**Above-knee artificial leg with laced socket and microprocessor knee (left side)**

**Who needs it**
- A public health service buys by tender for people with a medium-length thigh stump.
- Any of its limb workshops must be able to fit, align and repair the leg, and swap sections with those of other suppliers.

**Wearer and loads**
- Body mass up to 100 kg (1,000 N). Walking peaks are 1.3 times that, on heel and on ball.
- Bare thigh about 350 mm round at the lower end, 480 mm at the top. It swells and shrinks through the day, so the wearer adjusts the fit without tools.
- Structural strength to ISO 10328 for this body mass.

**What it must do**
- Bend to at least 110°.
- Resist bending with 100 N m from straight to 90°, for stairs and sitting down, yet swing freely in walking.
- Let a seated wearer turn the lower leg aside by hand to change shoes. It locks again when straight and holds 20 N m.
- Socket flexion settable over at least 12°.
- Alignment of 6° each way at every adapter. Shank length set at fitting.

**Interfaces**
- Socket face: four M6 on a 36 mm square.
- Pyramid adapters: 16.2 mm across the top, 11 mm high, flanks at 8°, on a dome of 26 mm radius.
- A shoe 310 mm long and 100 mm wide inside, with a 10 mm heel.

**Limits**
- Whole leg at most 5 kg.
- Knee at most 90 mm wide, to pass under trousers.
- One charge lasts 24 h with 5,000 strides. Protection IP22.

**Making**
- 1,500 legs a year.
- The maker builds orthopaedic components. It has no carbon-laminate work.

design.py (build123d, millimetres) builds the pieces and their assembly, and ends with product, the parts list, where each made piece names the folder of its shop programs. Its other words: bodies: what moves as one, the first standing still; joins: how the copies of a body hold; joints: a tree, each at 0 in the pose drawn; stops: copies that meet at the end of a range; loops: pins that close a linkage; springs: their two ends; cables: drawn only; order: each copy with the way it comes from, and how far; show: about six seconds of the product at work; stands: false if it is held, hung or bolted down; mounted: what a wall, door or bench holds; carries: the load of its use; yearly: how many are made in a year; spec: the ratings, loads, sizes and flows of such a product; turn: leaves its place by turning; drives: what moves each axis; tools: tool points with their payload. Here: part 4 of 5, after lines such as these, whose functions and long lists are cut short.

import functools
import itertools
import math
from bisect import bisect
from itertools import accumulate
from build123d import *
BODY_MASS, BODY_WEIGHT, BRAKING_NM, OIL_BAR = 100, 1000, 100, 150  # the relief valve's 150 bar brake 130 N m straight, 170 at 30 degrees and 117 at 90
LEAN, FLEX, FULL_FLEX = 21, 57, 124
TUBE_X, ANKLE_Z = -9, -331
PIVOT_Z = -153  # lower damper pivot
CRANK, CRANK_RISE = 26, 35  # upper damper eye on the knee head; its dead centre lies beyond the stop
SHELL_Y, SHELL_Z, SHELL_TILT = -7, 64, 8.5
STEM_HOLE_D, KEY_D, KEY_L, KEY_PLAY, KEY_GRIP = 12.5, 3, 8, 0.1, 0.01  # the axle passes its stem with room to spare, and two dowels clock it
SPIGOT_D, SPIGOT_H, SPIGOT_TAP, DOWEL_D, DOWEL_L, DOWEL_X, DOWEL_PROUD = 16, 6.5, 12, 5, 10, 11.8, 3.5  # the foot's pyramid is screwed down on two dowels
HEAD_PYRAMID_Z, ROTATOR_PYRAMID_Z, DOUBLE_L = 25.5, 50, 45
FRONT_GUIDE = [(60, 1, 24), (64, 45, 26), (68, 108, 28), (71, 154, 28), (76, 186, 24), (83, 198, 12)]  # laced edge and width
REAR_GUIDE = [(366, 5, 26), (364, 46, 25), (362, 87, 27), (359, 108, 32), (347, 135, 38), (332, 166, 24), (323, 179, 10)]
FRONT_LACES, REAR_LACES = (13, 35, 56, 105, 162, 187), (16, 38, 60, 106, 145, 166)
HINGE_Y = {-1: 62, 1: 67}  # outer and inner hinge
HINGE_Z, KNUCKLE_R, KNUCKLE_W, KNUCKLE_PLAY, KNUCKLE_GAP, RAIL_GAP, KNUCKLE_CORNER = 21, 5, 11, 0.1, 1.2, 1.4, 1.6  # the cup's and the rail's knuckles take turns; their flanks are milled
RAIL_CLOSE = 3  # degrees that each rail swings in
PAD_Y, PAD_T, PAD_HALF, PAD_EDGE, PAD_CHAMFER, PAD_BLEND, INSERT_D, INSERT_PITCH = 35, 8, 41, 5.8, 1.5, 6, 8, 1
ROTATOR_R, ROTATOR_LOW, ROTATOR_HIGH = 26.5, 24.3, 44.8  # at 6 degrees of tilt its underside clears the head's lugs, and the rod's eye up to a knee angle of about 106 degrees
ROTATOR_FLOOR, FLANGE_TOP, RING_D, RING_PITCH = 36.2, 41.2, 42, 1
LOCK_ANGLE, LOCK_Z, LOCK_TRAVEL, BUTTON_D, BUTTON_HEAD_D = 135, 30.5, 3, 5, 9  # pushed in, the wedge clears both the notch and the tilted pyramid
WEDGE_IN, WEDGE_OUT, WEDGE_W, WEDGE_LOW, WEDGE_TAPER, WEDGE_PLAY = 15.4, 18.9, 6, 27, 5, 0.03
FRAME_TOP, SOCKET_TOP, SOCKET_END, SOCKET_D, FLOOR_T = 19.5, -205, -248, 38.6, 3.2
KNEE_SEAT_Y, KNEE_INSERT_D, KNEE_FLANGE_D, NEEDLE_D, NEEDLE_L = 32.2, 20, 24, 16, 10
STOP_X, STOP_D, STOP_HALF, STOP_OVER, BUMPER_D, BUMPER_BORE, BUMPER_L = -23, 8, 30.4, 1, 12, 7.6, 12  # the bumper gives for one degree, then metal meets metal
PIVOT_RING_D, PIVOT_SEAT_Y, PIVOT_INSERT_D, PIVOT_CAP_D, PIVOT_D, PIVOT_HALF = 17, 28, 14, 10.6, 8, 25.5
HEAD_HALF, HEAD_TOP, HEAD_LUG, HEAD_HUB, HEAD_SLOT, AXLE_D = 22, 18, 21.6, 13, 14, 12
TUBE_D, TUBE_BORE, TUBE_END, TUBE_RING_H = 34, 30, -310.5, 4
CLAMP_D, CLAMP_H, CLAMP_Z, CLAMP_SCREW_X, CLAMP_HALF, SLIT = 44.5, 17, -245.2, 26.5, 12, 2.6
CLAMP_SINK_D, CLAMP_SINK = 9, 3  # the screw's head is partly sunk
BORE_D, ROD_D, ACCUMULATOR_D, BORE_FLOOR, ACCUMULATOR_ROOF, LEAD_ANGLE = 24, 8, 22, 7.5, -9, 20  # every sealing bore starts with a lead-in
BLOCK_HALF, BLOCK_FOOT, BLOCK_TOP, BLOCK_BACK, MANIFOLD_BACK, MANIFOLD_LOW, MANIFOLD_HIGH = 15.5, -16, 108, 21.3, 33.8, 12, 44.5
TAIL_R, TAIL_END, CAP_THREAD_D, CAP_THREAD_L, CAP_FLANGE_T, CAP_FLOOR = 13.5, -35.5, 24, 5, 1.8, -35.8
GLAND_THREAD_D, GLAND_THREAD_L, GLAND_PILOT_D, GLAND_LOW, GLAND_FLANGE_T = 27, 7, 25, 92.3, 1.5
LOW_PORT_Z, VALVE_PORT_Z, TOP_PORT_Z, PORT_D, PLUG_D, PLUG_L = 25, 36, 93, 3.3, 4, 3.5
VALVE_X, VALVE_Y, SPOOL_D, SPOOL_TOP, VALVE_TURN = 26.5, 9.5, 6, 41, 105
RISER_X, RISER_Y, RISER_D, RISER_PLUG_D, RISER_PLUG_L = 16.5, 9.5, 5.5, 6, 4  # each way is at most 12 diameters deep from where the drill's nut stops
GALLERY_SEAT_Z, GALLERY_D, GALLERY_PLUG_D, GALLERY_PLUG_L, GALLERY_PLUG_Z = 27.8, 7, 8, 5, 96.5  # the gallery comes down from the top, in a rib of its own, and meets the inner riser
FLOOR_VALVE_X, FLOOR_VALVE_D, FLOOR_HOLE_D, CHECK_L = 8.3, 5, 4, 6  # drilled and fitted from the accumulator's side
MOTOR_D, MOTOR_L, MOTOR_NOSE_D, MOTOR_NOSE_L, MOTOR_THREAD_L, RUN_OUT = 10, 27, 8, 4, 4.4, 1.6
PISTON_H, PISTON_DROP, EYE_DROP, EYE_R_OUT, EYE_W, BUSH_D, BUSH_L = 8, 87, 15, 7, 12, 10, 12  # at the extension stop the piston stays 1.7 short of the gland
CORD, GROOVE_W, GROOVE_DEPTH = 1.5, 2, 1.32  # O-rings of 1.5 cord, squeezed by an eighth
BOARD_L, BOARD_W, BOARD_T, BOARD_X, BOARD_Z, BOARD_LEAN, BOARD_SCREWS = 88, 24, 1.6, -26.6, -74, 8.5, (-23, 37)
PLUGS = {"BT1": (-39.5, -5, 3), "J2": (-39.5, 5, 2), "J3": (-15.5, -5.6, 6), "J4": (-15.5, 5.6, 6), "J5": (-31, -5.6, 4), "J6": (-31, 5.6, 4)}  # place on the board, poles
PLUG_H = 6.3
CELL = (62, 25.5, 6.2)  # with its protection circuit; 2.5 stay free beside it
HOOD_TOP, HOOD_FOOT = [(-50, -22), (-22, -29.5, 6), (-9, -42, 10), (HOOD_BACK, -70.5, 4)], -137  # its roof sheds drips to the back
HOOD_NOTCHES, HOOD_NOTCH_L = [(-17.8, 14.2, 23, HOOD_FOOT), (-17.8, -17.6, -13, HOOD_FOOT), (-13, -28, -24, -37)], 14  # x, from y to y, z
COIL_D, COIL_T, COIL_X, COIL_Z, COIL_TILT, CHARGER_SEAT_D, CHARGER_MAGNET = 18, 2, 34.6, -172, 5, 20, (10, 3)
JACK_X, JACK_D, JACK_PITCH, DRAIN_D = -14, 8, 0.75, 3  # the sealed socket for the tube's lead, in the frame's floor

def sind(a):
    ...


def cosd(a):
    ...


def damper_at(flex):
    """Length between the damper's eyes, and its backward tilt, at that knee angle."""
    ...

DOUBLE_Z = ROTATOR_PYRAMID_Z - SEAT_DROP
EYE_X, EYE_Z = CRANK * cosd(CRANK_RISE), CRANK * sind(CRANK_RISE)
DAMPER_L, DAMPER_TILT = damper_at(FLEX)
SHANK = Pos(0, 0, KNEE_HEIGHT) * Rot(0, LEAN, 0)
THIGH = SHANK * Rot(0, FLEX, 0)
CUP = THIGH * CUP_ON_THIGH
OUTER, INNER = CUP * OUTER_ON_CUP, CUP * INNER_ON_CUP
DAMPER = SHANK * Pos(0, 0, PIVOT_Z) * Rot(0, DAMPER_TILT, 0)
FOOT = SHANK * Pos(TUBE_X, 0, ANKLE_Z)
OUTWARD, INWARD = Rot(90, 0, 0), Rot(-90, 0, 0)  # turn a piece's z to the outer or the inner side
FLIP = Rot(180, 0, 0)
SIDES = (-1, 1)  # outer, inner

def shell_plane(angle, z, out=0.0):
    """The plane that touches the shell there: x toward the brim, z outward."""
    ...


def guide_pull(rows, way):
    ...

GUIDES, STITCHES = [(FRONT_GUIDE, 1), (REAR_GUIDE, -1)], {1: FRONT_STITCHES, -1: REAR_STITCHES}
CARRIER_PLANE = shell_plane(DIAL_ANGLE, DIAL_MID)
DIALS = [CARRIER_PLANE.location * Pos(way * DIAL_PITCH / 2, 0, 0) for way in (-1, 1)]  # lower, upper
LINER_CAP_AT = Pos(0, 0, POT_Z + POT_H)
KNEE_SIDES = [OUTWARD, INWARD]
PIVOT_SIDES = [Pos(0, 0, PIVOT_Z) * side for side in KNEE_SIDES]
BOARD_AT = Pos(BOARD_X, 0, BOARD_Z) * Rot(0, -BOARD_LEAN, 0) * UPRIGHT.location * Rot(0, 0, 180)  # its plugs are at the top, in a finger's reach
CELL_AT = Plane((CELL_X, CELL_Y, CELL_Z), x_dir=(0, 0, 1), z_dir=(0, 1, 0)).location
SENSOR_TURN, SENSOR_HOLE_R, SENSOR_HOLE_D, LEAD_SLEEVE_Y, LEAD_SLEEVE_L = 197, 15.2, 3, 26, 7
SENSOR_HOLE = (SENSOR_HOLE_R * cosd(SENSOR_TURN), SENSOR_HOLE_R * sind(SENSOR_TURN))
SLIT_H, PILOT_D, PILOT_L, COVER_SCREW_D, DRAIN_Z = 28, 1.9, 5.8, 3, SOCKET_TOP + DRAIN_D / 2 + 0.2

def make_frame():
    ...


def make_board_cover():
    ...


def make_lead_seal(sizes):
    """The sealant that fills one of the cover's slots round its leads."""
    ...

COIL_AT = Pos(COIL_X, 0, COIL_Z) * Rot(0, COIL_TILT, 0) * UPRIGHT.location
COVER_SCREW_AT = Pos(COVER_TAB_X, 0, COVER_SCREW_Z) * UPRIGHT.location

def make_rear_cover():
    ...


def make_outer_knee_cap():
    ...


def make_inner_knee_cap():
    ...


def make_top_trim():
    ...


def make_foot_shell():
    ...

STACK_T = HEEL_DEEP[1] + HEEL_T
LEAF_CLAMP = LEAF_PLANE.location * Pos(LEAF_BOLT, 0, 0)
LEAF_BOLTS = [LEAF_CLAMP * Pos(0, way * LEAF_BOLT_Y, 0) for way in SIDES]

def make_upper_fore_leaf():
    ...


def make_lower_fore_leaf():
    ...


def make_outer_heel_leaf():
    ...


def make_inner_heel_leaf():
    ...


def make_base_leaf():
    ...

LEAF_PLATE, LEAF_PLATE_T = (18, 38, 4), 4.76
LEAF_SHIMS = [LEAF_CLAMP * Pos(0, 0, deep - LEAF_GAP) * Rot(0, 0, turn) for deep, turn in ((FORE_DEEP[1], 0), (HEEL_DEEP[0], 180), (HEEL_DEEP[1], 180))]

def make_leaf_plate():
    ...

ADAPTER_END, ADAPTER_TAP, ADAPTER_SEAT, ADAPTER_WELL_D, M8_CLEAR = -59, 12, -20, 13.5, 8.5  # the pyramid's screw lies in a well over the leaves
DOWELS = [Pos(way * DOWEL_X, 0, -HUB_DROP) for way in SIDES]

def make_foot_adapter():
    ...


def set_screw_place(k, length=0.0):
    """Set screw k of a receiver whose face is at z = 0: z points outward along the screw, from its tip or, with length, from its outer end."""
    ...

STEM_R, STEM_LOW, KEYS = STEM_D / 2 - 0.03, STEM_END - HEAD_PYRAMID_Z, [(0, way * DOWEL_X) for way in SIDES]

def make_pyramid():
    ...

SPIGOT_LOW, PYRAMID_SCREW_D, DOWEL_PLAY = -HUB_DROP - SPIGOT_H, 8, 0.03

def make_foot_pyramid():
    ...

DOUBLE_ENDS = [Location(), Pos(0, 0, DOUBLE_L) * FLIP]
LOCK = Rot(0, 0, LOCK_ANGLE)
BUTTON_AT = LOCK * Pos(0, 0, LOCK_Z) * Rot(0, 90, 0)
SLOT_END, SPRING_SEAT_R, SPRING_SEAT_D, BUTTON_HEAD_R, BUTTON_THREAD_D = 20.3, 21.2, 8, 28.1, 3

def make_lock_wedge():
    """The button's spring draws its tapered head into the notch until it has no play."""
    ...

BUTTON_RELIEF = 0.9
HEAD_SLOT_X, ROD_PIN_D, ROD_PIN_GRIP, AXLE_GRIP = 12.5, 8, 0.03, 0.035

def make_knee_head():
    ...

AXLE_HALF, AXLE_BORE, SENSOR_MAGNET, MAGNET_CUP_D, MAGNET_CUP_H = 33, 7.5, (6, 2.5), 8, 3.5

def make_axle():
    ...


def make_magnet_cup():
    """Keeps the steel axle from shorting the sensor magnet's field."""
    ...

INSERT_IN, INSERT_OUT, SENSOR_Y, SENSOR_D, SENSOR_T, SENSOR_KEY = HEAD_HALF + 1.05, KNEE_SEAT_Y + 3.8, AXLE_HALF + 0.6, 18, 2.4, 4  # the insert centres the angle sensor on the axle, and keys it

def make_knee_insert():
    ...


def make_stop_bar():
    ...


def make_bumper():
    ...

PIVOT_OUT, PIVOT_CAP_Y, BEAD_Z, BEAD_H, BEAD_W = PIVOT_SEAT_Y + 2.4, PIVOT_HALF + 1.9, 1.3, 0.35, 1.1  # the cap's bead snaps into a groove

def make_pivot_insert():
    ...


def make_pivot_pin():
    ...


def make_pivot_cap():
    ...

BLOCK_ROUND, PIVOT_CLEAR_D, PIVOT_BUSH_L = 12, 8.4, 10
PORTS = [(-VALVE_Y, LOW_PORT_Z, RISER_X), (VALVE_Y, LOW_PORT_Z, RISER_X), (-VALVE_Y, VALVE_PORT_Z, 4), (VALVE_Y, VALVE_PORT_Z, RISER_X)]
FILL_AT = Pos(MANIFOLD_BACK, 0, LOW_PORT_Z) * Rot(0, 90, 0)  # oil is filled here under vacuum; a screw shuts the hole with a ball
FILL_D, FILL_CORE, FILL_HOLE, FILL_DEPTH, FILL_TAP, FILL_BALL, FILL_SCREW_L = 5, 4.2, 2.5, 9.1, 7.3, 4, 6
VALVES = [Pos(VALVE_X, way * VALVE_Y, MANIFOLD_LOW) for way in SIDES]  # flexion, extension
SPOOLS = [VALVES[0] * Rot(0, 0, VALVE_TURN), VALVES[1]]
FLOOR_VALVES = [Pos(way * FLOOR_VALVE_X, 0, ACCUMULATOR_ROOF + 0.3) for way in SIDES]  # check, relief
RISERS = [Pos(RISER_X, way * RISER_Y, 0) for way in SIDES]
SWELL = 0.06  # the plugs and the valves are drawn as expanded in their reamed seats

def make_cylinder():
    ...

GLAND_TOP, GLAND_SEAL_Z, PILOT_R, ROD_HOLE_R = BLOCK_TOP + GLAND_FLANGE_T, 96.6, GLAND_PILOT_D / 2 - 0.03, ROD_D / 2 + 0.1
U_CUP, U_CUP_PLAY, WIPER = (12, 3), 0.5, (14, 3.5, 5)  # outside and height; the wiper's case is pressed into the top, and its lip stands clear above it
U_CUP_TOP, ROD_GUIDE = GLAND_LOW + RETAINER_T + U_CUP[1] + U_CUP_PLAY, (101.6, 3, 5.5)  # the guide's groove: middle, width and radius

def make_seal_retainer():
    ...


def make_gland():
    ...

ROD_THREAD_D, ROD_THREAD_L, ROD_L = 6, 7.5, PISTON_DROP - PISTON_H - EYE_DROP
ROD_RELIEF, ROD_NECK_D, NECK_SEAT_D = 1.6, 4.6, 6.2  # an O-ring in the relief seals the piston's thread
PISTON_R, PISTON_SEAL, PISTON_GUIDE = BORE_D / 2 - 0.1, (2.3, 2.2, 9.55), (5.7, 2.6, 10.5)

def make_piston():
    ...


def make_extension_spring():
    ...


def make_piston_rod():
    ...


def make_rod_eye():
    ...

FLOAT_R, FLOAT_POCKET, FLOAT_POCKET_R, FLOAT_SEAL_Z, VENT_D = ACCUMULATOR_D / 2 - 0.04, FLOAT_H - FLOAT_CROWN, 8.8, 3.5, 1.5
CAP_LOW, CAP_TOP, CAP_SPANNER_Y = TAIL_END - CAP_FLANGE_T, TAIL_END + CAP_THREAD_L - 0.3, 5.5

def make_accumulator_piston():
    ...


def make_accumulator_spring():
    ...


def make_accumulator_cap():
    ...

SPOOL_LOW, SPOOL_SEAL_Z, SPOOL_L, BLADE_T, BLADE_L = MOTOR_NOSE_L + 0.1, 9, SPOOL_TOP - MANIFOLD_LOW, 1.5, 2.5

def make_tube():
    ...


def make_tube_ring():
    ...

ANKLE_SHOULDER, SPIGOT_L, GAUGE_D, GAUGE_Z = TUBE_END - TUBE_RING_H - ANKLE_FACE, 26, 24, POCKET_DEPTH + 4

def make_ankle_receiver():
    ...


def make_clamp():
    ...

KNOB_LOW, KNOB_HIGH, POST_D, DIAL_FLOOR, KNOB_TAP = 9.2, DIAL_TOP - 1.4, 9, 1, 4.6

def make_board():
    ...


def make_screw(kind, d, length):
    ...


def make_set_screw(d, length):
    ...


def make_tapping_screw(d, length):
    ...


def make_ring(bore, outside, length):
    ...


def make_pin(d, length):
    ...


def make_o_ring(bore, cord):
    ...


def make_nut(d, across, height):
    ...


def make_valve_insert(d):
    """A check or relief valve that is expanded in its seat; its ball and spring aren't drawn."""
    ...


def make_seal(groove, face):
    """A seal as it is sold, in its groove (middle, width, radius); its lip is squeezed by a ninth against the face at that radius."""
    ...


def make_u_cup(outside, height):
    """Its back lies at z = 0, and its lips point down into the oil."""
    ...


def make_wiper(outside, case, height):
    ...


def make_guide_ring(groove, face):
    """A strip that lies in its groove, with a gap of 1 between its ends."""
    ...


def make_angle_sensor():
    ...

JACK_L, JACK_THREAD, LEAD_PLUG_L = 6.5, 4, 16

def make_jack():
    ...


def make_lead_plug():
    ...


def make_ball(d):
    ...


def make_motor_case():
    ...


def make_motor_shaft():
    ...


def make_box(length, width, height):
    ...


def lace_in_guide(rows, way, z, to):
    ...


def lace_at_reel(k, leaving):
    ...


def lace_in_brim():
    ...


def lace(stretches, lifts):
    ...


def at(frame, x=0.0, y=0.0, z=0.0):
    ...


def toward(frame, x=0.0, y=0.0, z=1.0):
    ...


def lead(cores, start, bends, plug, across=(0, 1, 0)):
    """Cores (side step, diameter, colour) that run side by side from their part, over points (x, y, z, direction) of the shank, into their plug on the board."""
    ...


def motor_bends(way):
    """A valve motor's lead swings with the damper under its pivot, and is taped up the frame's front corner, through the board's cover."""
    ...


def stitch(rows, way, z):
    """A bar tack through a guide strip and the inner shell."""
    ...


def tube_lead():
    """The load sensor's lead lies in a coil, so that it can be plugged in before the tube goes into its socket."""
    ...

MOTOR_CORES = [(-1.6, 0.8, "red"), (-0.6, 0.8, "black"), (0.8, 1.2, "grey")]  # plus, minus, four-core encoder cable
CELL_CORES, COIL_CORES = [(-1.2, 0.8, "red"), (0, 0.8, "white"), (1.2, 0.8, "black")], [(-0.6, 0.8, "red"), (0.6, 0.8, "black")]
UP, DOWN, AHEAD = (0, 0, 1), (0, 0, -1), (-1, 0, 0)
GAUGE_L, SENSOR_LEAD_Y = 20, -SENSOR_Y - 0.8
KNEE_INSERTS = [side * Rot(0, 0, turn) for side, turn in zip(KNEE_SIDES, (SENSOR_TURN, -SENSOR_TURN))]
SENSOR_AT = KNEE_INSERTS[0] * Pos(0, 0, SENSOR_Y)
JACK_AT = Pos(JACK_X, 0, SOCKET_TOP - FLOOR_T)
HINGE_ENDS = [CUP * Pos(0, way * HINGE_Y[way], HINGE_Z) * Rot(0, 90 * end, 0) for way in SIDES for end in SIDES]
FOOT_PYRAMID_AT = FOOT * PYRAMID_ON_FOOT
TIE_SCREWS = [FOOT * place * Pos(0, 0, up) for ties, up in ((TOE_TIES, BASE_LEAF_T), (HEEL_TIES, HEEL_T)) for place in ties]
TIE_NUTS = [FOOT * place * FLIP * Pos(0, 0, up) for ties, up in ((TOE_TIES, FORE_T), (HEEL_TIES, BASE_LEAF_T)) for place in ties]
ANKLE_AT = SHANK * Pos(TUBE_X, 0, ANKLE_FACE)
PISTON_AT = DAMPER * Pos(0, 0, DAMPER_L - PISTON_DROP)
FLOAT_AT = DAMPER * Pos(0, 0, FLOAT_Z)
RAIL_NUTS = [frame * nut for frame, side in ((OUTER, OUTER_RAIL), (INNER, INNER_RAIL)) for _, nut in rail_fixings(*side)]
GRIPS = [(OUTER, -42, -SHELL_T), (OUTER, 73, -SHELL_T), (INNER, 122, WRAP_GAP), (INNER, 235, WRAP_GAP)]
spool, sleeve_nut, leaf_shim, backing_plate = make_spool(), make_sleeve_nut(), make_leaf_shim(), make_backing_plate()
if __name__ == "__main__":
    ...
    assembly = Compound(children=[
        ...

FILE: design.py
        THIGH * LOCK * make_lock_wedge(),  # Lock wedge-1
        THIGH * Pos(0, 0, HEAD_PYRAMID_Z) * make_pyramid(),  # Pyramid-1
        THIGH * make_knee_head(),  # Knee head-1
        *[THIGH * Pos(*key, HEAD_TOP + DOWEL_PROUD - KEY_L) * make_pin(KEY_D, KEY_L) for key in KEYS],  # Head dowel
        THIGH * OUTWARD * make_axle(),  # Axle-1
        THIGH * OUTWARD * Pos(0, 0, AXLE_HALF - MAGNET_CUP_H) * make_magnet_cup(),  # Magnet cup-1
        THIGH * OUTWARD * Pos(0, 0, AXLE_HALF - SENSOR_MAGNET[1]) * make_pin(*SENSOR_MAGNET),  # Axle magnet-1
        THIGH * Pos(EYE_X, 0, EYE_Z) * OUTWARD * Pos(0, 0, -20) * make_pin(ROD_PIN_D, 40),  # Rod pin-1
        SHANK * make_frame(),  # Frame-1
        *[SHANK * place * make_knee_insert() for place in KNEE_INSERTS],  # Knee insert
        *[SHANK * side * Pos(0, 0, INSERT_IN + 0.1) * make_ring(AXLE_D + 0.03, NEEDLE_D, NEEDLE_L) for side in KNEE_SIDES],  # Needle bearing
        *[THIGH * side * Pos(0, 0, HEAD_HALF) * make_ring(AXLE_D + 0.1, 24, 1) for side in KNEE_SIDES],  # Thrust washer
        SHANK * Pos(STOP_X, 0, 0) * OUTWARD * make_stop_bar(),  # Stop bar-1
        SHANK * Pos(STOP_X, 0, 0) * OUTWARD * Pos(0, 0, -BUMPER_L / 2) * make_bumper(),  # Bumper-1
        SHANK * make_outer_knee_cap(),  # Outer knee cap-1
        SHANK * make_inner_knee_cap(),  # Inner knee cap-1
        SHANK * SENSOR_AT * make_angle_sensor(),  # Angle sensor-1
        SHANK * Pos(SENSOR_HOLE[0], -LEAD_SLEEVE_Y, SENSOR_HOLE[1]) * OUTWARD * make_ring(2.2, SENSOR_HOLE_D - 0.05, LEAD_SLEEVE_L),  # Lead sleeve-1
        SHANK * make_top_trim(),  # Top trim-1
        *[SHANK * side * make_pivot_insert() for side in PIVOT_SIDES],  # Pivot insert
        SHANK * PIVOT_SIDES[0] * make_pivot_pin(),  # Pivot pin-1
        *[SHANK * side * Pos(0, 0, PIVOT_HALF) * make_screw("button", 5, 6) for side in PIVOT_SIDES],  # Pivot screw
        *[SHANK * side * Pos(0, 0, PIVOT_CAP_Y) * make_pivot_cap() for side in PIVOT_SIDES],  # Pivot cap
        DAMPER * make_cylinder(),  # Cylinder-1
        *[DAMPER * side * Pos(0, 0, BLOCK_HALF - PIVOT_BUSH_L) * make_ring(PIVOT_D + 0.02, BUSH_D, PIVOT_BUSH_L) for side in KNEE_SIDES],  # Pivot bush
        DAMPER * Pos(0, 0, DAMPER_L) * OUTWARD * Pos(0, 0, -BUSH_L / 2) * make_ring(PIVOT_D + 0.02, BUSH_D, BUSH_L),  # Bush-1
        DAMPER * make_accumulator_cap(),  # Accumulator cap-1
        DAMPER * Pos(0, 0, CAP_FLOOR) * make_accumulator_spring(),  # Accumulator spring-1
        FLOAT_AT * make_accumulator_piston(),  # Accumulator piston-1
        FLOAT_AT * Pos(0, 0, FLOAT_SEAL_Z) * make_o_ring(19, CORD),  # Accumulator seal-1
        DAMPER * FLOOR_VALVES[0] * make_valve_insert(FLOOR_VALVE_D),  # Base check valve-1
        DAMPER * FLOOR_VALVES[1] * make_valve_insert(FLOOR_VALVE_D),  # Relief valve-1
        DAMPER * RISERS[1] * Pos(0, 0, GALLERY_SEAT_Z) * make_valve_insert(GALLERY_D),  # Gallery check valve-1
        DAMPER * RISERS[1] * Pos(0, 0, GALLERY_PLUG_Z) * make_pin(GALLERY_PLUG_D + SWELL, GALLERY_PLUG_L),  # Top plug-1
        DAMPER * FILL_AT * Pos(0, 0, -FILL_SCREW_L - FILL_BALL / 2 - 0.05) * make_ball(FILL_BALL),  # Fill ball-1
        DAMPER * FILL_AT * Pos(0, 0, -0.05) * make_set_screw(FILL_D, FILL_SCREW_L),  # Fill screw-1
        *[DAMPER * Pos(MANIFOLD_BACK, y, z) * Rot(0, -90, 0) * make_pin(PLUG_D + SWELL, PLUG_L) for y, z, _ in PORTS],  # Port plug
        *[DAMPER * place * Pos(0, 0, BLOCK_FOOT) * make_pin(RISER_PLUG_D + SWELL, RISER_PLUG_L) for place in RISERS],  # Gallery plug
        DAMPER * Pos(0, 0, BORE_FLOOR) * make_extension_spring(),  # Extension spring-1
        PISTON_AT * make_piston(),  # Piston-1
        PISTON_AT * make_seal(PISTON_SEAL, BORE_D / 2),  # Bore seal-1
        PISTON_AT * make_guide_ring(PISTON_GUIDE, BORE_D / 2 - 0.02),  # Piston guide-1
        PISTON_AT * Pos(0, 0, PISTON_H) * make_piston_rod(),  # Piston rod-1
        PISTON_AT * Pos(0, 0, PISTON_H - ROD_RELIEF / 2) * make_o_ring(4.5, 1),  # Neck seal-1
        DAMPER * Pos(0, 0, DAMPER_L) * make_rod_eye(),  # Rod eye-1
        DAMPER * make_gland(),  # Gland-1
        DAMPER * Pos(0, 0, GLAND_SEAL_Z) * make_o_ring(22, CORD),  # Gland seal-1
        DAMPER * Pos(0, 0, U_CUP_TOP) * make_u_cup(*U_CUP),  # Rod seal-1
        DAMPER * Pos(0, 0, GLAND_LOW) * make_seal_retainer(),  # Seal retainer-1
        DAMPER * make_guide_ring(ROD_GUIDE, ROD_D / 2),  # Rod guide-1
        DAMPER * Pos(0, 0, GLAND_TOP - WIPER[1]) * make_wiper(*WIPER),  # Wiper-1
        *[DAMPER * place * spool for place in SPOOLS],  # Spool
        *[DAMPER * valve * Pos(0, 0, SPOOL_SEAL_Z) * make_o_ring(4, 1) for valve in VALVES],  # Spool seal
        *[DAMPER * valve * make_motor_case() for valve in VALVES],  # Valve motor
        *[DAMPER * place * make_motor_shaft() for place in SPOOLS],  # Motor shaft
        SHANK * BOARD_AT * make_board(),  # Board-1
        *[SHANK * BOARD_AT * Pos(x, 0, BOARD_T) * make_tapping_screw(2.2, 6.5) for x in BOARD_SCREWS],  # Board screw
        SHANK * BOARD_AT * Pos(*PLUGS["BT1"][:2], BOARD_T) * make_box(2.9, 5, PLUG_H),  # Cell plug-1
        SHANK * BOARD_AT * Pos(*PLUGS["J2"][:2], BOARD_T) * make_box(2.9, 4, PLUG_H),  # Coil plug-1
        *[SHANK * BOARD_AT * Pos(*PLUGS[name][:2], BOARD_T) * make_box(2.9, 8, PLUG_H) for name in ("J3", "J4")],  # Motor plug
        *[SHANK * BOARD_AT * Pos(*PLUGS[name][:2], BOARD_T) * make_box(2.9, 6, PLUG_H) for name in ("J5", "J6")],  # Sensor plug
        SHANK * make_board_cover(),  # Board cover-1
        SHANK * make_lead_seal(HOOD_NOTCHES[0]),  # Inner lead seal-1
        SHANK * make_lead_seal(HOOD_NOTCHES[1]),  # Outer lead seal-1
        SHANK * make_lead_seal(HOOD_NOTCHES[2]),  # Upper lead seal-1
        SHANK * make_rear_cover(),  # Rear cover-1
        SHANK * COVER_SCREW_AT * Pos(0, 0, 2) * make_screw("button", COVER_SCREW_D, 6),  # Cover screw-1
        SHANK * CELL_AT * make_box(*CELL),  # Cell-1
        SHANK * COIL_AT * Pos(0, 0, -COIL_T) * make_ring(CHARGER_MAGNET[0] + 0.2, COIL_D, COIL_T),  # Charging coil-1
        SHANK * COIL_AT * FLIP * make_pin(*CHARGER_MAGNET),  # Charger magnet-1
        SHANK * JACK_AT * make_jack(),  # Tube jack-1
        SHANK * JACK_AT * Pos(0, 0, -JACK_L) * make_lead_plug(),  # Tube plug-1
        SHANK * Pos(TUBE_X, 0, CLAMP_Z) * make_clamp(),  # Clamp-1
        SHANK * Pos(TUBE_X + CLAMP_SCREW_X, 0, CLAMP_Z + CLAMP_H / 2) * OUTWARD * Pos(0, 0, CLAMP_HALF - CLAMP_SINK) * make_screw("cap", 5, 20),  # Clamp screw-1
        SHANK * Pos(TUBE_X, 0, TUBE_END) * make_tube(),  # Tube-1
        SHANK * Pos(TUBE_X, 0, TUBE_END - TUBE_RING_H) * make_tube_ring(),  # Tube ring-1
        ANKLE_AT * make_ankle_receiver(),  # Ankle receiver-1
        ANKLE_AT * Pos(0, 0, GAUGE_Z) * make_pin(GAUGE_D - 0.1, GAUGE_L),  # Load sensor-1
        FOOT * make_foot_adapter(),  # Foot adapter-1
        FOOT_PYRAMID_AT * make_foot_pyramid(),  # Foot pyramid-1
        *[FOOT_PYRAMID_AT * place * Pos(0, 0, DOWEL_PROUD - DOWEL_L) * make_pin(DOWEL_D, DOWEL_L) for place in DOWELS],  # Dowel
        FOOT_PYRAMID_AT * Pos(0, 0, ADAPTER_SEAT) * FLIP * make_screw("cap", PYRAMID_SCREW_D, 16),  # Pyramid screw-1
        FOOT * make_upper_fore_leaf(),  # Upper fore leaf-1
        FOOT * make_lower_fore_leaf(),  # Lower fore leaf-1
        FOOT * make_outer_heel_leaf(),  # Outer heel leaf-1
        FOOT * make_inner_heel_leaf(),  # Inner heel leaf-1
        FOOT * make_base_leaf(),  # Base leaf-1
        *[FOOT * place * leaf_shim for place in LEAF_SHIMS],  # Leaf shim
        FOOT * LEAF_CLAMP * Pos(0, 0, STACK_T) * make_leaf_plate(),  # Leaf plate-1
        *[FOOT * place * Pos(0, 0, STACK_T + LEAF_PLATE_T) * make_screw("button", 6, 35) for place in LEAF_BOLTS],  # Leaf screw
        *[place * make_screw("button", 5, 12) for place in TIE_SCREWS],  # Tie screw
        *[place * make_nut(5, 8, 4.7) for place in TIE_NUTS],  # Tie nut
        FOOT * make_foot_shell(),  # Foot shell-1
    ])


def made(name, material, finish, **more):
    return {name: {"folder": name.lower().replace(" ", "_"), "material": material, "finish": finish, **more}}


def bought(name, what, **more):
    return {name: {"bought": what, **more}}


def thread(d, pitch, start, end, male=False):
    return {"male": male, "d": d, "pitch": pitch, "from": [round(v, 3) for v in start], "to": [round(v, 3) for v in end]}


def axial(d, pitch, start, end, male=False):
    return thread(d, pitch, (0, 0, start), (0, 0, end), male)


def copies(name, *numbers):
    return [f"{name}-{k}" for k in numbers]


def span(name, first, last):
    return copies(name, *range(first, last + 1))


def put(what, frame=None, way=UP, travel=40, **more):
    step = {"put": [what] if isinstance(what, str) else what, **more}
    return {**step, "from": toward(frame, *way), "travel": travel} if frame else step


def along(what, frame, *moves):
    return {"put": [what] if isinstance(what, str) else what, "path": [[round(b - a, 3) for a, b in zip(at(frame), at(frame, *move))] for move in moves]}


def set_screws(name, first, frame):
    return [put(f"{name}-{first + k}", frame * set_screw_place(k), travel=22) for k in range(4)]


def bushed(rail, first):
    return {"group": rail, "steps": [put(f"{rail}-1"), *[put(f"Hinge bush-{k}", HINGE_ENDS[k - 1], UP, 15) for k in (first, first + 1)]]}


def hinge(name, on, moves, frame, way=UP, **more):
    return {"name": name, "type": "hinge", "on": on, "moves": moves, "at": at(frame), "axis": toward(frame, *way), **more}


def slide(name, on, moves, frame, way=UP, **more):
    return {**hinge(name, on, moves, frame, way, **more), "type": "slide"}


def bend(angle, seconds, flexion=VALVE_TURN, extension=0):
    oil = (damper_at(angle)[0] - DAMPER_L) * (ROD_D / ACCUMULATOR_D) ** 2
    return {"move": {"knee": angle - FLEX, "flexion valve": flexion - VALVE_TURN, "extension valve": extension, "accumulator": round(oil, 2)}, "seconds": seconds}


SHELL_GREY, GUIDE_GREY, CHARCOAL = "#8f8d90 plastic", "#626771 plastic", "#4b4a4d plastic"
ALU, STRONG_ALU, STAINLESS, TITANIUM, STEEL, SHELL_PLASTIC = "aluminium 6061-T6", "aluminium 7075-T6", "stainless steel 303", "titanium grade 2", "alloy steel 42CrMo4", "copolyester"
HARD_STAINLESS, BLACK_ANODISED, BLACK_PAINT = "stainless steel 420", "#1f1f23 anodised aluminium", "#1f1f23 paint"
CAST_ALU = "aluminium A356"  # cup, rails and frame come from the foundry solution treated and aged to T6 (yield 185 MPa at least), and are machined after that
OUT, IN, BACK = (0, -1, 0), (0, 1, 0), (1, 0, 0)
REEL = "lacing reel 42 mm, push-turn-pull, with ratchet"
GEARMOTOR = "gear motor 10 mm 3 V 0.6 W, planetary 100:1, with absolute output encoder (SSI) and M8x1 nose"
LEAD_SEALS = ["Inner lead seal", "Outer lead seal", "Upper lead seal"]
DIAL_FRAME = OUTER * CARRIER_PLANE.location
RAIL_FRAMES = [OUTER * shell_plane(0, 40).location, INNER * shell_plane(180, 40).location]
STROKE = [damper_at(flex)[0] - DAMPER_L for flex in (FULL_FLEX, 0)]

product = {
    "name": "Above-knee prosthesis with laced socket and microprocessor knee",
    "yearly": 1500,
    "pieces": {
        **made("Cup", CAST_ALU, "#2b2b30 paint"),
        **bought("Cup insert", "threaded insert M6 x 8, outside M8 x 1", finish="stainless steel", material="stainless steel 303", grams=1.4, threads=[axial(6, 1, 0, -PAD_T), axial(INSERT_D, INSERT_PITCH, -PAD_T, 0, True)]),
        **made("Magnet pot", "free-cutting steel 11SMnPb30", "nickel"),
        **bought("Liner magnet", "MAGNET 25x5"),
        **bought("Hinge pin", "hardened dowel pin ISO 8734 4x30", finish="steel", material=HARD_STAINLESS, grams=2.9),
        **bought("Hinge bush", "PTFE-lined wrapped bush 4x5.5x10", finish="bronze", material="phosphor bronze", grams=0.8),
        **made("Outer rail", CAST_ALU, "#36363b paint"),
        **made("Inner rail", CAST_ALU, "#36363b paint"),
        **made("Outer shell", SHELL_PLASTIC, SHELL_GREY),

        **made("Rail seat", SHELL_PLASTIC, "#777b85 plastic"),
        **made("Dial carrier", SHELL_PLASTIC, "#85848a plastic"),
        **bought("Reel", REEL, finish="black plastic", material="acetal (POM)", grams=9),
        **bought("Knob", REEL, finish="#3d404b plastic", material="PA6", grams=8, threads=[axial(4, 0.7, KNOB_HIGH, KNOB_HIGH - KNOB_TAP)]),
        **made("Dial cap", ALU, "#9a9695 anodised aluminium"),
        **bought("Dial screw", "ISO7380 M4x5", finish="stainless steel"),
        **made("Inner shell", SHELL_PLASTIC, SHELL_GREY),
        **made("Front guide", "TPU", GUIDE_GREY),  # both guides in a hard grade, 70 Shore D
        **made("Rear guide", "TPU", GUIDE_GREY),
        **made("Backing plate", ALU, BLACK_ANODISED),
        **made("Sleeve nut", STAINLESS, "stainless steel"),
        **bought("Rail screw", "ISO7380 M5x6", finish="stainless steel"),
        **made("Grip strip", "fabric", "#7a3a26 fabric"),
        **made("Liner", "silicone", "#262633 rubber"),
        **made("Liner cover", "fabric", "#262633 fabric"),
        **made("Liner cap", "stainless steel 430", "stainless steel"),  # primed before the silicone is moulded on
        **made("Flexion bracket", STRONG_ALU, BLACK_ANODISED),
        **bought("Cheek screw", "low-head cap screw DIN 7984 M6x12", finish="blackened steel", material="bolt steel 23MnB4", grams=4.2, threads=[axial(6, 1, -12, 0, True)]),
        **made("Spacer", ALU, "aluminium"),
        **made("Pyramid plate", STEEL, "nickel"),
        **bought("Plate screw", "ISO10642 M6x16", finish="stainless steel"),
        **made("Double adapter", TITANIUM, "titanium"),
        **bought("Short set screw", "ISO4026 M8x14", finish="stainless steel"),
        **bought("Long set screw", "ISO4026 M8x16", finish="stainless steel"),
        **made("Rotator top", STEEL, "nickel"),
        **made("Rotator housing", STRONG_ALU, "#5d667d anodised aluminium", threads=[axial(RING_D, RING_PITCH, ROTATOR_HIGH, FLANGE_TOP)]),
        **made("Rotator ring", STRONG_ALU, "#5d667d anodised aluminium", threads=[axial(RING_D, RING_PITCH, FLANGE_TOP, ROTATOR_HIGH, True)]),
        **made("Button", STRONG_ALU, BLACK_ANODISED, threads=[axial(BUTTON_THREAD_D, 0.5, WEDGE_IN, WEDGE_OUT - BUTTON_RELIEF, True)]),
        **made("Button spring", "stainless steel 304", "stainless steel"),
        **made("Lock wedge", HARD_STAINLESS, "stainless steel", threads=[thread(BUTTON_THREAD_D, 0.5, (WEDGE_OUT, 0, LOCK_Z), (WEDGE_IN, 0, LOCK_Z))]),
        **made("Pyramid", STEEL, "nickel"),
        **made("Knee head", STRONG_ALU, "#cfd2d6 anodised aluminium"),
        **bought("Head dowel", "hardened dowel pin ISO 8734 3x8", finish="steel", material=HARD_STAINLESS, grams=0.4),
        **made("Axle", "bearing steel 100Cr6", "steel"),
        **made("Magnet cup", "brass C360", "brass"),
        **bought("Axle magnet", "MAGNET 6x2.5"),  # magnetised across
        **bought("Rod pin", "hardened dowel pin ISO 8734 8x40", finish="steel", material=HARD_STAINLESS, grams=15.5),
        **made("Frame", CAST_ALU, "#cdc3ba paint"),
        **made("Knee insert", STRONG_ALU, "aluminium"),
        **bought("Needle bearing", "drawn-cup needle bearing HK1210", finish="steel", material="bearing steel 100Cr6", grams=4.6),
        **bought("Thrust washer", "PTFE-faced thrust washer 12x24x1", finish="bronze", material="phosphor bronze", grams=2.5),
        **made("Stop bar", HARD_STAINLESS, "stainless steel"),
        **made("Bumper", "TPU", "black rubber"),
        **made("Outer knee cap", "PC-ABS", CHARCOAL),
        **made("Inner knee cap", "PC-ABS", CHARCOAL),
        **bought("Angle sensor", "potted Hall angle sensor module 18 mm, 3.3 V, 12 bit", finish="black plastic", material="ABS", grams=1.5),
        **bought("Lead sleeve", "silicone sleeve 2.2 x 3, cut to 7", finish="black rubber", material="silicone", grams=0.02),
        **made("Top trim", "PC-ABS", CHARCOAL),
        **made("Pivot insert", STRONG_ALU, "#b9a58f anodised aluminium"),
        **made("Pivot pin", HARD_STAINLESS, "stainless steel"),
        **bought("Pivot screw", "ISO7380 M5x6"),
        **made("Pivot cap", "TPU", CHARCOAL),
        **made("Cylinder", STRONG_ALU, "#55565a anodised aluminium", threads=[axial(GLAND_THREAD_D, 1, BLOCK_TOP, BLOCK_TOP - GLAND_THREAD_L), axial(CAP_THREAD_D, 1, TAIL_END, TAIL_END + CAP_THREAD_L),
               *[thread(MOTOR_NOSE_D, 1, at(valve), at(valve, z=MOTOR_THREAD_L)) for valve in VALVES]]),
        **bought("Pivot bush", "PTFE-lined wrapped bush 8x10x10", finish="bronze", material="phosphor bronze", grams=2.1),
        **bought("Bush", "PTFE-lined wrapped bush 8x10x12", finish="bronze", material="phosphor bronze", grams=2.5),
        **made("Accumulator cap", STRONG_ALU, "aluminium", threads=[axial(CAP_THREAD_D, 1, CAP_TOP, TAIL_END + 1.5, True)]),
        **made("Accumulator spring", "spring steel", "steel"),
        **made("Accumulator piston", "brass C360", "brass"),
        **bought("Accumulator seal", "ORING 19x1.5"),
        **bought("Base check valve", "expander check valve 5 x 6, 280 bar", finish="stainless steel", material="stainless steel 304", grams=0.6),
        **bought("Relief valve", "expander relief valve 5 x 6, opens at 150 bar", finish="stainless steel", material="stainless steel 304", grams=0.6),
        **bought("Gallery check valve", "expander check valve 7 x 6, 280 bar", finish="stainless steel", material="stainless steel 304", grams=1.2),
        **bought("Fill ball", "BALL 4"),
        **bought("Fill screw", "ISO4026 M5x6", finish="stainless steel"),
        **bought("Port plug", "expander sealing plug 4 mm", finish="stainless steel", material="stainless steel 304", grams=0.3),
        **bought("Gallery plug", "expander sealing plug 6 mm", finish="stainless steel", material="stainless steel 304", grams=0.8),
        **bought("Top plug", "expander sealing plug 8 mm", finish="stainless steel", material="stainless steel 304", grams=1.8),
        **made("Extension spring", "spring steel", "steel"),
        **made("Piston", STEEL, "steel", threads=[axial(ROD_THREAD_D, 1, PISTON_H - ROD_RELIEF, 0)]),
        **bought("Bore seal", "low-friction polyurethane piston seal 24x19.1x2.2, 250 bar", finish="blue rubber", material="TPU", grams=0.4),
        **bought("Piston guide", "split PTFE guide ring 24x21x2.5", finish="bronze", material="PTFE", grams=0.6, flexible=True),
        **made("Piston rod", STEEL, "chrome", threads=[axial(ROD_THREAD_D, 1, -ROD_THREAD_L, -ROD_RELIEF, True), axial(ROD_THREAD_D, 1, ROD_L + ROD_THREAD_L, ROD_L + ROD_RELIEF, True)]),
        **bought("Neck seal", "ORING 4.5x1"),
        **made("Rod eye", STEEL, "nickel", threads=[axial(ROD_THREAD_D, 1, -EYE_DROP, ROD_THREAD_L + 2 - EYE_DROP)]),
        **made("Gland", STRONG_ALU, "aluminium", threads=[axial(GLAND_THREAD_D, 1, BLOCK_TOP - GLAND_THREAD_L + 0.5, BLOCK_TOP - 1.6, True)]),
        **bought("Gland seal", "ORING 22x1.5"),
        **bought("Rod seal", "polyurethane lip seal (U-cup) 8x12x3, 250 bar", finish="blue rubber", material="TPU", grams=0.2),
        **made("Seal retainer", STRONG_ALU, "aluminium"),
        **bought("Rod guide", "split PTFE guide ring 8x11x2.9", finish="bronze", material="PTFE", grams=0.3, flexible=True),
        **bought("Wiper", "steel-cased polyurethane rod wiper 8x14x3.5/5", finish="blue rubber", material="TPU", grams=1),
        **made("Spool", STAINLESS, "stainless steel"),
        **bought("Spool seal", "ORING 4x1"),
        **bought("Valve motor", GEARMOTOR, finish="steel", material="stainless steel 304", grams=11, threads=[axial(MOTOR_NOSE_D, 1, MOTOR_NOSE_L, 0, True)]),
        **bought("Motor shaft", GEARMOTOR, finish="steel", material="stainless steel 304", grams=0.5),
        **made("Board", "FR4", "green"),
        **bought("Board screw", "TAPPING 2.2x6.5"),
        **bought("Cell plug", "JST SH header with keyed plug, 3 poles", finish="white plastic", material="PA6", grams=0.15),
        **bought("Coil plug", "JST SH header with keyed plug, 2 poles", finish="white plastic", material="PA6", grams=0.1),
        **bought("Motor plug", "JST SH header with keyed plug, 6 poles", finish="white plastic", material="PA6", grams=0.25),
        **bought("Sensor plug", "JST SH header with keyed plug, 4 poles", finish="white plastic", material="PA6", grams=0.2),
        **made("Board cover", "PC-ABS", CHARCOAL),
        **{name: {"bought": "soft polyurethane sealant, a bead from the tube", "finish": "black rubber", "material": "TPU", "grams": 0.05} for name in LEAD_SEALS},
        **made("Rear cover", "PC-ABS", CHARCOAL),
        **bought("Cover screw", "ISO7380 M3x6", finish="stainless steel"),
        **bought("Cell", "lithium-ion cell 602560, 3.7 V 900 mAh, with protection circuit and thermistor", finish="aluminium", material="aluminium 3003-H14", grams=18),
        **bought("Charging coil", "inductive charging receiver 18 mm, 5 V 1.5 W", finish="copper", material="copper", grams=2.5),
        **bought("Charger magnet", "MAGNET 10x3"),
        **bought("Tube jack", "sealed panel socket M5, 4 poles, IP67", finish="nickel", material="brass C360", grams=3, threads=[axial(JACK_D, JACK_PITCH, FLOOR_T + 1, 0, True), axial(5, 0.5, -JACK_L, JACK_THREAD - JACK_L)]),
        **bought("Tube plug", "sealed cable plug M5, 4 poles, keyed, IP67", finish="black plastic", material="PA6", grams=1.5, threads=[axial(5, 0.5, JACK_THREAD - 0.6, 0, True)]),
        **made("Clamp", STRONG_ALU, "#666968 anodised aluminium"),
        **bought("Clamp screw", "ISO4762 M5x20", finish="blackened steel"),
        **made("Tube", STRONG_ALU, "#d5dbe4 anodised aluminium"),
        **made("Tube ring", "acetal (POM)", "black plastic"),
        **made("Ankle receiver", TITANIUM, "titanium"),
        **bought("Load sensor", "strain-gauge load and moment sensor insert 24 mm with amplifier, 3.3 V", finish="black plastic", material="ABS", grams=12),
        **made("Foot adapter", STRONG_ALU, BLACK_ANODISED),
        **made("Foot pyramid", STEEL, "nickel"),
        **bought("Dowel", "hardened dowel pin ISO 8734 5x10", finish="steel", material=HARD_STAINLESS, grams=1.5),
        **bought("Pyramid screw", "ISO4762 M8x16", finish="blackened steel"),
        **made("Upper fore leaf", "spring steel", BLACK_PAINT),
        **made("Lower fore leaf", "spring steel", BLACK_PAINT),
        **made("Outer heel leaf", "spring steel", BLACK_PAINT),
        **made("Inner heel leaf", "spring steel", BLACK_PAINT),
        **made("Base leaf", "spring steel", BLACK_PAINT),
        **made("Leaf shim", ALU, BLACK_ANODISED),
        **made("Leaf plate", STRONG_ALU, BLACK_ANODISED),
        **bought("Leaf screw", "ISO7380 M6x35", finish="blackened steel"),
        **bought("Tie screw", "ISO7380 M5x12", finish="blackened steel"),
        **bought("Tie nut", "ISO4032 M5", finish="blackened steel"),
        **made("Foot shell", "rubber", "#d9ab7e rubber"),  # 90 Shore A: at heel strike the solid pad bears 1.4 MPa, and gives 1 mm
    },
    "bodies": {
        "thigh": ["Cup-1"],
        "outer shell": ["Outer rail-1", *span("Hinge bush", 1, 2), "Backing plate-1", "Outer shell-1", "Rail seat-1", "Dial carrier-1", *span("Reel", 1, 2), *span("Sleeve nut", 1, 3), *span("Rail screw", 1, 3), *span("Grip strip", 1, 2)],
        "inner shell": ["Inner rail-1", *span("Hinge bush", 3, 4), "Backing plate-2", "Inner shell-1", "Front guide-1", "Rear guide-1", *span("Sleeve nut", 4, 6), *span("Rail screw", 4, 6), *span("Grip strip", 3, 4)],
        "lower dial": ["Knob-1", "Dial cap-1", "Dial screw-1"],
        "upper dial": ["Knob-2", "Dial cap-2", "Dial screw-2"],
        "liner": ["Liner-1", "Liner cover-1", "Liner cap-1"],
        "knee head": ["Rotator housing-1", "Rotator ring-1", "Button spring-1", *span("Long set screw", 5, 8), "Pyramid-1", "Knee head-1", *span("Head dowel", 1, 2), "Axle-1", "Magnet cup-1", "Axle magnet-1", "Rod pin-1", *span("Thrust washer", 1, 2)],
        "button": ["Button-1", "Lock wedge-1"],
        "shank": ["Frame-1", *[f"{name}-{k}" for name in ("Knee insert", "Needle bearing", "Pivot insert", "Pivot screw", "Pivot cap", "Board screw", "Motor plug", "Sensor plug", "Dowel", "Leaf screw") for k in (1, 2)],
                  *[f"{name}-1" for name in ("Stop bar", "Bumper", "Outer knee cap", "Inner knee cap", "Angle sensor", "Lead sleeve", "Top trim", "Pivot pin", "Board", "Cell plug", "Coil plug", "Board cover", *LEAD_SEALS, "Rear cover", "Cover screw", "Cell",
                                             "Charging coil", "Charger magnet", "Tube jack", "Tube plug", "Clamp", "Clamp screw", "Tube", "Tube ring", "Ankle receiver", "Load sensor", "Foot adapter", "Foot pyramid",
                                             "Pyramid screw", "Upper fore leaf", "Lower fore leaf", "Outer heel leaf", "Inner heel leaf", "Base leaf", "Leaf plate", "Foot shell")],
                  *span("Short set screw", 1, 3), "Long set screw-13", *span("Leaf shim", 1, 3), *span("Tie screw", 1, 4), *span("Tie nut", 1, 4)],
        "cylinder": ["Cylinder-1", *span("Pivot bush", 1, 2), "Accumulator cap-1", "Accumulator spring-1", "Extension spring-1", "Base check valve-1", "Relief valve-1", "Gallery check valve-1", *span("Port plug", 1, 4),
                     *span("Gallery plug", 1, 2), "Top plug-1", "Fill ball-1", "Fill screw-1", "Gland-1", "Gland seal-1", "Rod seal-1", "Seal retainer-1", "Rod guide-1", "Wiper-1", *span("Valve motor", 1, 2)],
        "rod": ["Piston-1", "Piston rod-1", "Rod eye-1", "Bush-1", "Bore seal-1", "Piston guide-1", "Neck seal-1"],
        "accumulator": ["Accumulator piston-1", "Accumulator seal-1"],
        "flexion spool": ["Spool-1", "Spool seal-1", "Motor shaft-1"],
        "extension spool": ["Spool-2", "Spool seal-2", "Motor shaft-2"],
    },
    # Every metal thread gets locking compound: the cup's inserts, the rotator's ring, the button and the piston rod's ends for good, the set screws and the other screws a kind that can be undone
    "joins": [
        *[join for k in range(1, 5) for join in ([f"Hinge pin-{k}", "Cup-1", "press"], [f"Hinge bush-{k}", "Outer rail-1" if k < 3 else "Inner rail-1", "press"])],
        *[[insert, "Cup-1", "glue"] for insert in span("Cup insert", 1, 10)],
        ["Backing plate-1", "Rail seat-1", "glue"], ["Backing plate-2", "Inner shell-1", "glue"],
        *[[f"Sleeve nut-{k}", wall, "glue"] for k in range(1, 7) for wall in (("Rail seat-1", "Backing plate-1") if k < 4 else ("Inner shell-1", "Backing plate-2"))],
        ["Magnet pot-1", "Cup-1", "glue"], ["Liner magnet-1", "Magnet pot-1", "glue"], ["Liner-1", "Liner cap-1", "overmould"], ["Liner-1", "Liner cover-1", "overmould"],
        ["Rail seat-1", "Outer shell-1", "weld"], ["Dial carrier-1", "Outer shell-1", "weld"],  # by ultrasound
        ["Front guide-1", "Inner shell-1", "sew"], ["Rear guide-1", "Inner shell-1", "sew"],
        *[[f"Grip strip-{k}", "Outer shell-1" if k < 3 else "Inner shell-1", "glue"] for k in range(1, 5)],
        ["Pyramid-1", "Knee head-1", "glue"], ["Axle-1", "Knee head-1", "press"], ["Magnet cup-1", "Axle-1", "glue"], ["Axle magnet-1", "Magnet cup-1", "glue"], ["Rod pin-1", "Knee head-1", "press"],
        *[join for k in (1, 2) for join in ([f"Knee insert-{k}", "Frame-1", "glue"], [f"Needle bearing-{k}", f"Knee insert-{k}", "press"], [f"Pivot insert-{k}", "Frame-1", "glue"], [f"Pivot cap-{k}", f"Pivot insert-{k}", "snap"],
                                            [f"Pivot bush-{k}", "Cylinder-1", "press"], [f"Motor plug-{k}", "Board-1", "solder"], [f"Sensor plug-{k}", "Board-1", "solder"], [f"Dowel-{k}", "Foot adapter-1", "press"],
                                            [f"Head dowel-{k}", "Knee head-1", "press"])],
        ["Stop bar-1", "Frame-1", "glue"], ["Bumper-1", "Stop bar-1", "press"], ["Angle sensor-1", "Knee insert-1", "glue"], ["Lead sleeve-1", "Frame-1", "glue"], ["Bush-1", "Rod eye-1", "press"],
        ["Seal retainer-1", "Gland-1", "press"], ["Wiper-1", "Gland-1", "press"],
        *[[cover, "Frame-1", "glue"] for cover in ("Outer knee cap-1", "Inner knee cap-1", "Top trim-1", "Board cover-1")],  # a soft sealing glue, so that they can be prised off for service
        *[[f"{name}-1", "Board cover-1", "glue"] for name in LEAD_SEALS],
        # They slip in against a step, and are expanded until their ribs bite into the wall
        *[[plug, "Cylinder-1", "press"] for plug in [*span("Port plug", 1, 4), *span("Gallery plug", 1, 2), "Top plug-1", "Gallery check valve-1", "Base check valve-1", "Relief valve-1"]],
        ["Cell plug-1", "Board-1", "solder"], ["Coil plug-1", "Board-1", "solder"],
        ["Cell-1", "Frame-1", "glue"], ["Charging coil-1", "Rear cover-1", "glue"], ["Charger magnet-1", "Rear cover-1", "glue"], ["Rear cover-1", "Frame-1", "snap"],
        ["Clamp-1", "Frame-1", "clamp"], ["Tube-1", "Frame-1", "clamp"], ["Ankle receiver-1", "Tube-1", "glue"], ["Load sensor-1", "Ankle receiver-1", "glue"], ["Foot shell-1", "Outer heel leaf-1", "snap"],
    ],
    "joints": [
        hinge("knee", "knee head", "shank", SHANK, (0, -1, 0), range=[-FLEX, FULL_FLEX - FLEX], holds_by=["Bore seal-1", "Cylinder-1"]),
        hinge("rotator", "thigh", "knee head", THIGH * Pos(0, 0, ROTATOR_FLOOR), after={"release": LOCK_TRAVEL}, holds_by=["Lock wedge-1", "Rotator top-1"]),
        slide("release", "knee head", "button", THIGH * BUTTON_AT * Pos(0, 0, WEDGE_OUT), DOWN, range=[0, LOCK_TRAVEL]),
        hinge("damper pivot", "shank", "cylinder", DAMPER, IN, range=[damper_at(FULL_FLEX)[1] - DAMPER_TILT, math.degrees(math.asin(CRANK / -PIVOT_Z)) - DAMPER_TILT]),
        slide("piston", "cylinder", "rod", PISTON_AT, range=STROKE),
        # The oil that the rod pushes aside moves the accumulator
        slide("accumulator", "cylinder", "accumulator", FLOAT_AT, range=[v * (ROD_D / ACCUMULATOR_D) ** 2 for v in STROKE], holds_by="load"),
        hinge("flexion valve", "cylinder", "flexion spool", DAMPER * VALVES[0], range=[-VALVE_TURN, 0]),
        hinge("extension valve", "cylinder", "extension spool", DAMPER * VALVES[1], range=[0, VALVE_TURN]),
        slide("liner", "thigh", "liner", CUP * LINER_CAP_AT * Rot(SHELL_TILT, 0, 0), range=[0, 5], loose=True),  # the magnet holds it with 150 N until it is pulled off
        hinge("outer rail", "thigh", "outer shell", CUP * Pos(0, -HINGE_Y[-1], HINGE_Z), AHEAD, range=[0, RAIL_CLOSE], holds_by="load"),
        hinge("inner rail", "thigh", "inner shell", CUP * Pos(0, HINGE_Y[1], HINGE_Z), BACK, range=[0, RAIL_CLOSE], holds_by="load"),
        hinge("lower dial", "outer shell", "lower dial", OUTER * DIALS[0] * Pos(0, 0, KNOB_LOW), DOWN, holds_by=["Knob-1", "Reel-1"]),
        hinge("upper dial", "outer shell", "upper dial", OUTER * DIALS[1] * Pos(0, 0, KNOB_LOW), DOWN, holds_by=["Knob-2", "Reel-2"]),
    ],
    "stops": [
        {"joint": "knee", "at": -FLEX, "between": ["Knee head-1", "Bumper-1"]}, {"joint": "knee", "at": FULL_FLEX - FLEX, "between": ["Knee head-1", "Stop bar-1"]},
        {"joint": "release", "at": 0, "between": ["Lock wedge-1", "Rotator top-1"]}, {"joint": "release", "at": LOCK_TRAVEL, "between": ["Button-1", "Rotator housing-1"]},
    ],
    "loops": [{"between": ["rod", "knee head"], "at": at(THIGH, EYE_X, 0, EYE_Z), "axis": [0, 1, 0]}],
    "springs": [
        {"copy": "Button spring-1", "from": ["knee head", at(THIGH * BUTTON_AT, z=SPRING_SEAT_R)], "to": ["button", at(THIGH * BUTTON_AT, z=BUTTON_HEAD_R)]},
        {"copy": "Accumulator spring-1", "from": ["cylinder", at(DAMPER, z=CAP_FLOOR)], "to": ["accumulator", at(FLOAT_AT, z=FLOAT_POCKET)]},
        {"copy": "Extension spring-1", "from": ["cylinder", at(DAMPER, z=BORE_FLOOR)], "to": ["rod", at(PISTON_AT)]},
    ],
    # The wearer moves the knee and the damper only brakes it, so the two valves are the only drives.
    "drives": [{"joint": f"{name} valve", "by": [f"Valve motor-{k + 1}", f"Motor shaft-{k + 1}"], "rated": 0.03, "peak": 0.06, "speed": 500, "brake": False} for k, name in enumerate(("flexion", "extension"))],
    "tools": [{"on": "Foot shell-1", "at": at(FOOT, -100, 0, -140), "payload_kg": BODY_MASS}],
    # Supply: VBAT 3.7 V, 1 A at most, from the protected cell through its plug BT1 and the 1.1 A fuse F1; VCHG 5 V 0.3 A from the charging coil through J2 to the charger; 3.3 V 0.15 A from the regulator.
    # The charger switches the regulator on, and the processor holds it on. Q10 gives the sensors their 3.3 V (14 mA) for each reading, and Q11 the encoders theirs (10 mA) while a valve turns.
    # A day of 5000 strides takes about 300 mAh. At rest and on the charger the knee sleeps at 0.2 mA until the motion sensor wakes it; switched off, for storage or on an empty cell, it takes under 0.01 mA.
    # Flexion valve motor (3 V, 0.35 A stalled) and its encoder: bridge B, J3. Extension valve motor and its encoder: bridge A, J4.
    # Angle sensor: 3.3 V and I2C, J5. Load sensor in the tube: 3.3 V and I2C, through the jack in the frame's floor to J6. There is no brake coil, fan or stop button: on a low cell the valves go to damped flexion and free extension.
    # The angle sensor's lead is taped to the frame's wall, and its contacts are clicked into the plug once it is through its hole
    "cables": [
        lace([lace_at_reel(0, True), lace_in_guide(FRONT_GUIDE, 1, FRONT_LACES[3], FRONT_LACES[2]), lace_in_guide(REAR_GUIDE, -1, REAR_LACES[1], REAR_LACES[0]),
              lace_in_guide(FRONT_GUIDE, 1, FRONT_LACES[0], FRONT_LACES[1]), lace_in_guide(REAR_GUIDE, -1, REAR_LACES[2], REAR_LACES[3]), lace_at_reel(1, False)], (2, 2, 2, 3.3, 2)),
        lace([lace_at_reel(2, True), lace_in_guide(FRONT_GUIDE, 1, FRONT_LACES[4], FRONT_LACES[5]), lace_in_brim(), lace_in_guide(REAR_GUIDE, -1, REAR_LACES[5], REAR_LACES[4]), lace_at_reel(3, False)], (2, 1.2, 1.2, 2)),
        *[stitch(rows, way, z) for rows, way in GUIDES for z in STITCHES[way]],
        *[core for valve, way, plug in zip(VALVES, SIDES, ("J3", "J4")) for core in lead(MOTOR_CORES, ["cylinder", at(DAMPER * valve, z=-MOTOR_L), toward(DAMPER, *DOWN)], motor_bends(way), plug)],
        *lead([(0, 1, "black")], ["shank", at(SHANK * SENSOR_AT, SENSOR_D / 2 + 1.5, 0, 0.8), toward(SHANK * SENSOR_AT, *BACK)],
              [(SENSOR_HOLE[0] + 3, SENSOR_LEAD_Y, SENSOR_HOLE[1] + 0.9, (cosd(SENSOR_TURN), 0, sind(SENSOR_TURN))), (SENSOR_HOLE[0], -31.2, SENSOR_HOLE[1], IN), (SENSOR_HOLE[0], -LEAD_SLEEVE_Y - 0.8, SENSOR_HOLE[1], IN),
               (SENSOR_HOLE[0] - 0.8, -23.8, -8, DOWN), (-15.5, -25.6, -16, DOWN), (-15, -25.4, -32, DOWN), (-15, -25.4, -40, DOWN), (-18.5, -18, -45, (-0.2, 1, 0)), (-19.6, -9.5, -42.2, (0, 1, 0.1))], "J5"),
        tube_lead(),
        *lead([(0, 1.2, "black")], ["shank", at(SHANK * JACK_AT, z=FLOOR_T + 1), toward(SHANK)],
              [(JACK_X - 1, 5, -198.5, (0, 1, 0.5)), (-16, 13, -187, UP), (-20, 14.5, -160, UP), (-21, 14.6, HOOD_FOOT - 3, UP), (-21, 14.6, HOOD_FOOT + 3, UP), (-20.4, 13.4, -112, UP), (-22, 15, -70, UP),
               (-21, 16, -50, UP), (-19.6, 9.5, -42.2, (0, -1, 0.1))], "J6"),
        *lead(CELL_CORES, ["shank", at(SHANK * CELL_AT, CELL[0] / 2, 0, CELL[2] / 2), toward(SHANK)], [(-2, -21, -57, (-1, 0, 1)), (-15, -20, -43, (-1, 0.3, 1)), (-21.5, -10, -35, (0, 1, 0.1))], "BT1", (0, 1, -1)),
        # The coil's lead has a loop, so that the cover can be held aside
        *lead(COIL_CORES, ["shank", at(SHANK * COIL_AT, -6, 0, -COIL_T), toward(SHANK, *AHEAD)],
              [(28, 0, -172, UP), (33, 0, -158, UP), (35.3, 1.5, -155, IN), (33, 3, -160, (-0.2, 0, -1)), (29.5, 3.5, -176, (-0.3, 0.1, -1)), (24, 6.5, -183, (-1, 0.4, -0.4)), (14, 9.5, -186, (-1, 0.4, 0)), (0, 17.5, -184, AHEAD),
               (-13, 17, -178, (-0.7, -0.2, 1)), (-22.6, 13.6, -152, UP), (-22.8, 13.4, HOOD_FOOT - 3, UP), (-22.8, 13.4, HOOD_FOOT + 3, UP), (-23.5, 7.5, -116, UP), (-25.4, 6.5, -96, (-0.1, 0, 1)), (-31, 7.5, -58, (-0.2, 0, 1)),
               (-31.5, 15, -42, (0.2, 1, 1)), (-24.5, 15, -36, (1, -0.3, 0.3)), (-21.5, 9, -34.5, (0, -1, 0))], "J2", (0, 1, 0.6)),
    ],
    "order": [
        put("Cup-1"), put(span("Cup insert", 1, 5), CUP, OUT, 40), put(span("Cup insert", 6, 10), CUP, IN, 40), put("Magnet pot-1", CUP, UP, 60), put("Liner magnet-1", CUP, UP, 60),
        put("Flexion bracket-1", CUP, DOWN, 30), put(span("Cheek screw", 1, 3), CUP, OUT, 35), put(span("Cheek screw", 4, 6), CUP, IN, 35),
        put("Spacer-1", THIGH, DOWN), put("Pyramid plate-1", THIGH, DOWN), put(span("Plate screw", 1, 4), THIGH, DOWN),
        {"group": "outer shell", "steps": [
            put("Outer shell-1"), put("Rail seat-1", OUTER, OUT, 30),
            {"group": "dials", "steps": [put("Dial carrier-1"), put(span("Reel", 1, 2), DIAL_FRAME, DOWN, 25), put(span("Knob", 1, 2), DIAL_FRAME, UP, 20), put(span("Dial cap", 1, 2), DIAL_FRAME, UP, 20), put(span("Dial screw", 1, 2), DIAL_FRAME, UP, 20)]},
            put("@dials", DIAL_FRAME, UP, 30), put("Backing plate-1", RAIL_NUTS[0], DOWN, 20), bushed("Outer rail", 1), put("@Outer rail", RAIL_FRAMES[0], UP, 30),
            put(span("Sleeve nut", 1, 3), RAIL_NUTS[0], DOWN, 20), put(span("Rail screw", 1, 3), RAIL_NUTS[0], UP, 20), *[put(f"Grip strip-{k + 1}", OUTER * shell_plane(GRIPS[k][1], 45).location, DOWN, 20) for k in (0, 1)]]},
        {"group": "inner shell", "steps": [
            put("Inner shell-1"), put("Backing plate-2", RAIL_NUTS[3], DOWN, 20), put("Front guide-1", INNER, guide_pull(FRONT_GUIDE, 1), 30), put("Rear guide-1", INNER, guide_pull(REAR_GUIDE, -1), 30),
            *[put(f"Grip strip-{k + 1}", INNER * shell_plane(GRIPS[k][1], 45).location, DOWN, 20) for k in (2, 3)], put("@outer shell", OUTER, UP, 280)]},
        along("@inner shell", CUP, (0, -11, 0), (0, 0, 70)), bushed("Inner rail", 3), put("@Inner rail", CUP, IN, 30), *[put(f"Hinge pin-{k + 1}", end, UP, 45) for k, end in enumerate(HINGE_ENDS)],
        put(span("Sleeve nut", 4, 6), RAIL_NUTS[3], DOWN, 20), put(span("Rail screw", 4, 6), RAIL_NUTS[3], UP, 20),

        put("Double adapter-1", THIGH, DOWN), *set_screws("Long set screw", 9, THIGH * Pos(0, 0, DOUBLE_Z) * DOUBLE_ENDS[1]),
        {"group": "rotator", "steps": [put("Rotator housing-1"), put("Lock wedge-1", THIGH, UP, 20), put("Button spring-1", THIGH * BUTTON_AT, UP, 15), put("Button-1", THIGH * BUTTON_AT, UP, 20),
                                       put("Rotator top-1", THIGH, UP, 20), put("Rotator ring-1", THIGH, UP, 25)]},
        put("@rotator", THIGH, DOWN), *set_screws("Long set screw", 1, THIGH * Pos(0, 0, DOUBLE_Z)),
        {"group": "knee", "steps": [
            put("Frame-1"),
            {"group": "board", "steps": [put("Board-1"), put(["Cell plug-1", "Coil plug-1", *span("Motor plug", 1, 2), *span("Sensor plug", 1, 2)], SHANK * BOARD_AT, UP, 15)]},
            along("@board", SHANK, (28, 0, 0), (40, 0, 150)), put(span("Board screw", 1, 2), SHANK * BOARD_AT, UP, 80), along("Cell-1", SHANK, (0, 12, 0), (0, 0, 160)), put("Tube jack-1", SHANK, DOWN, 50),
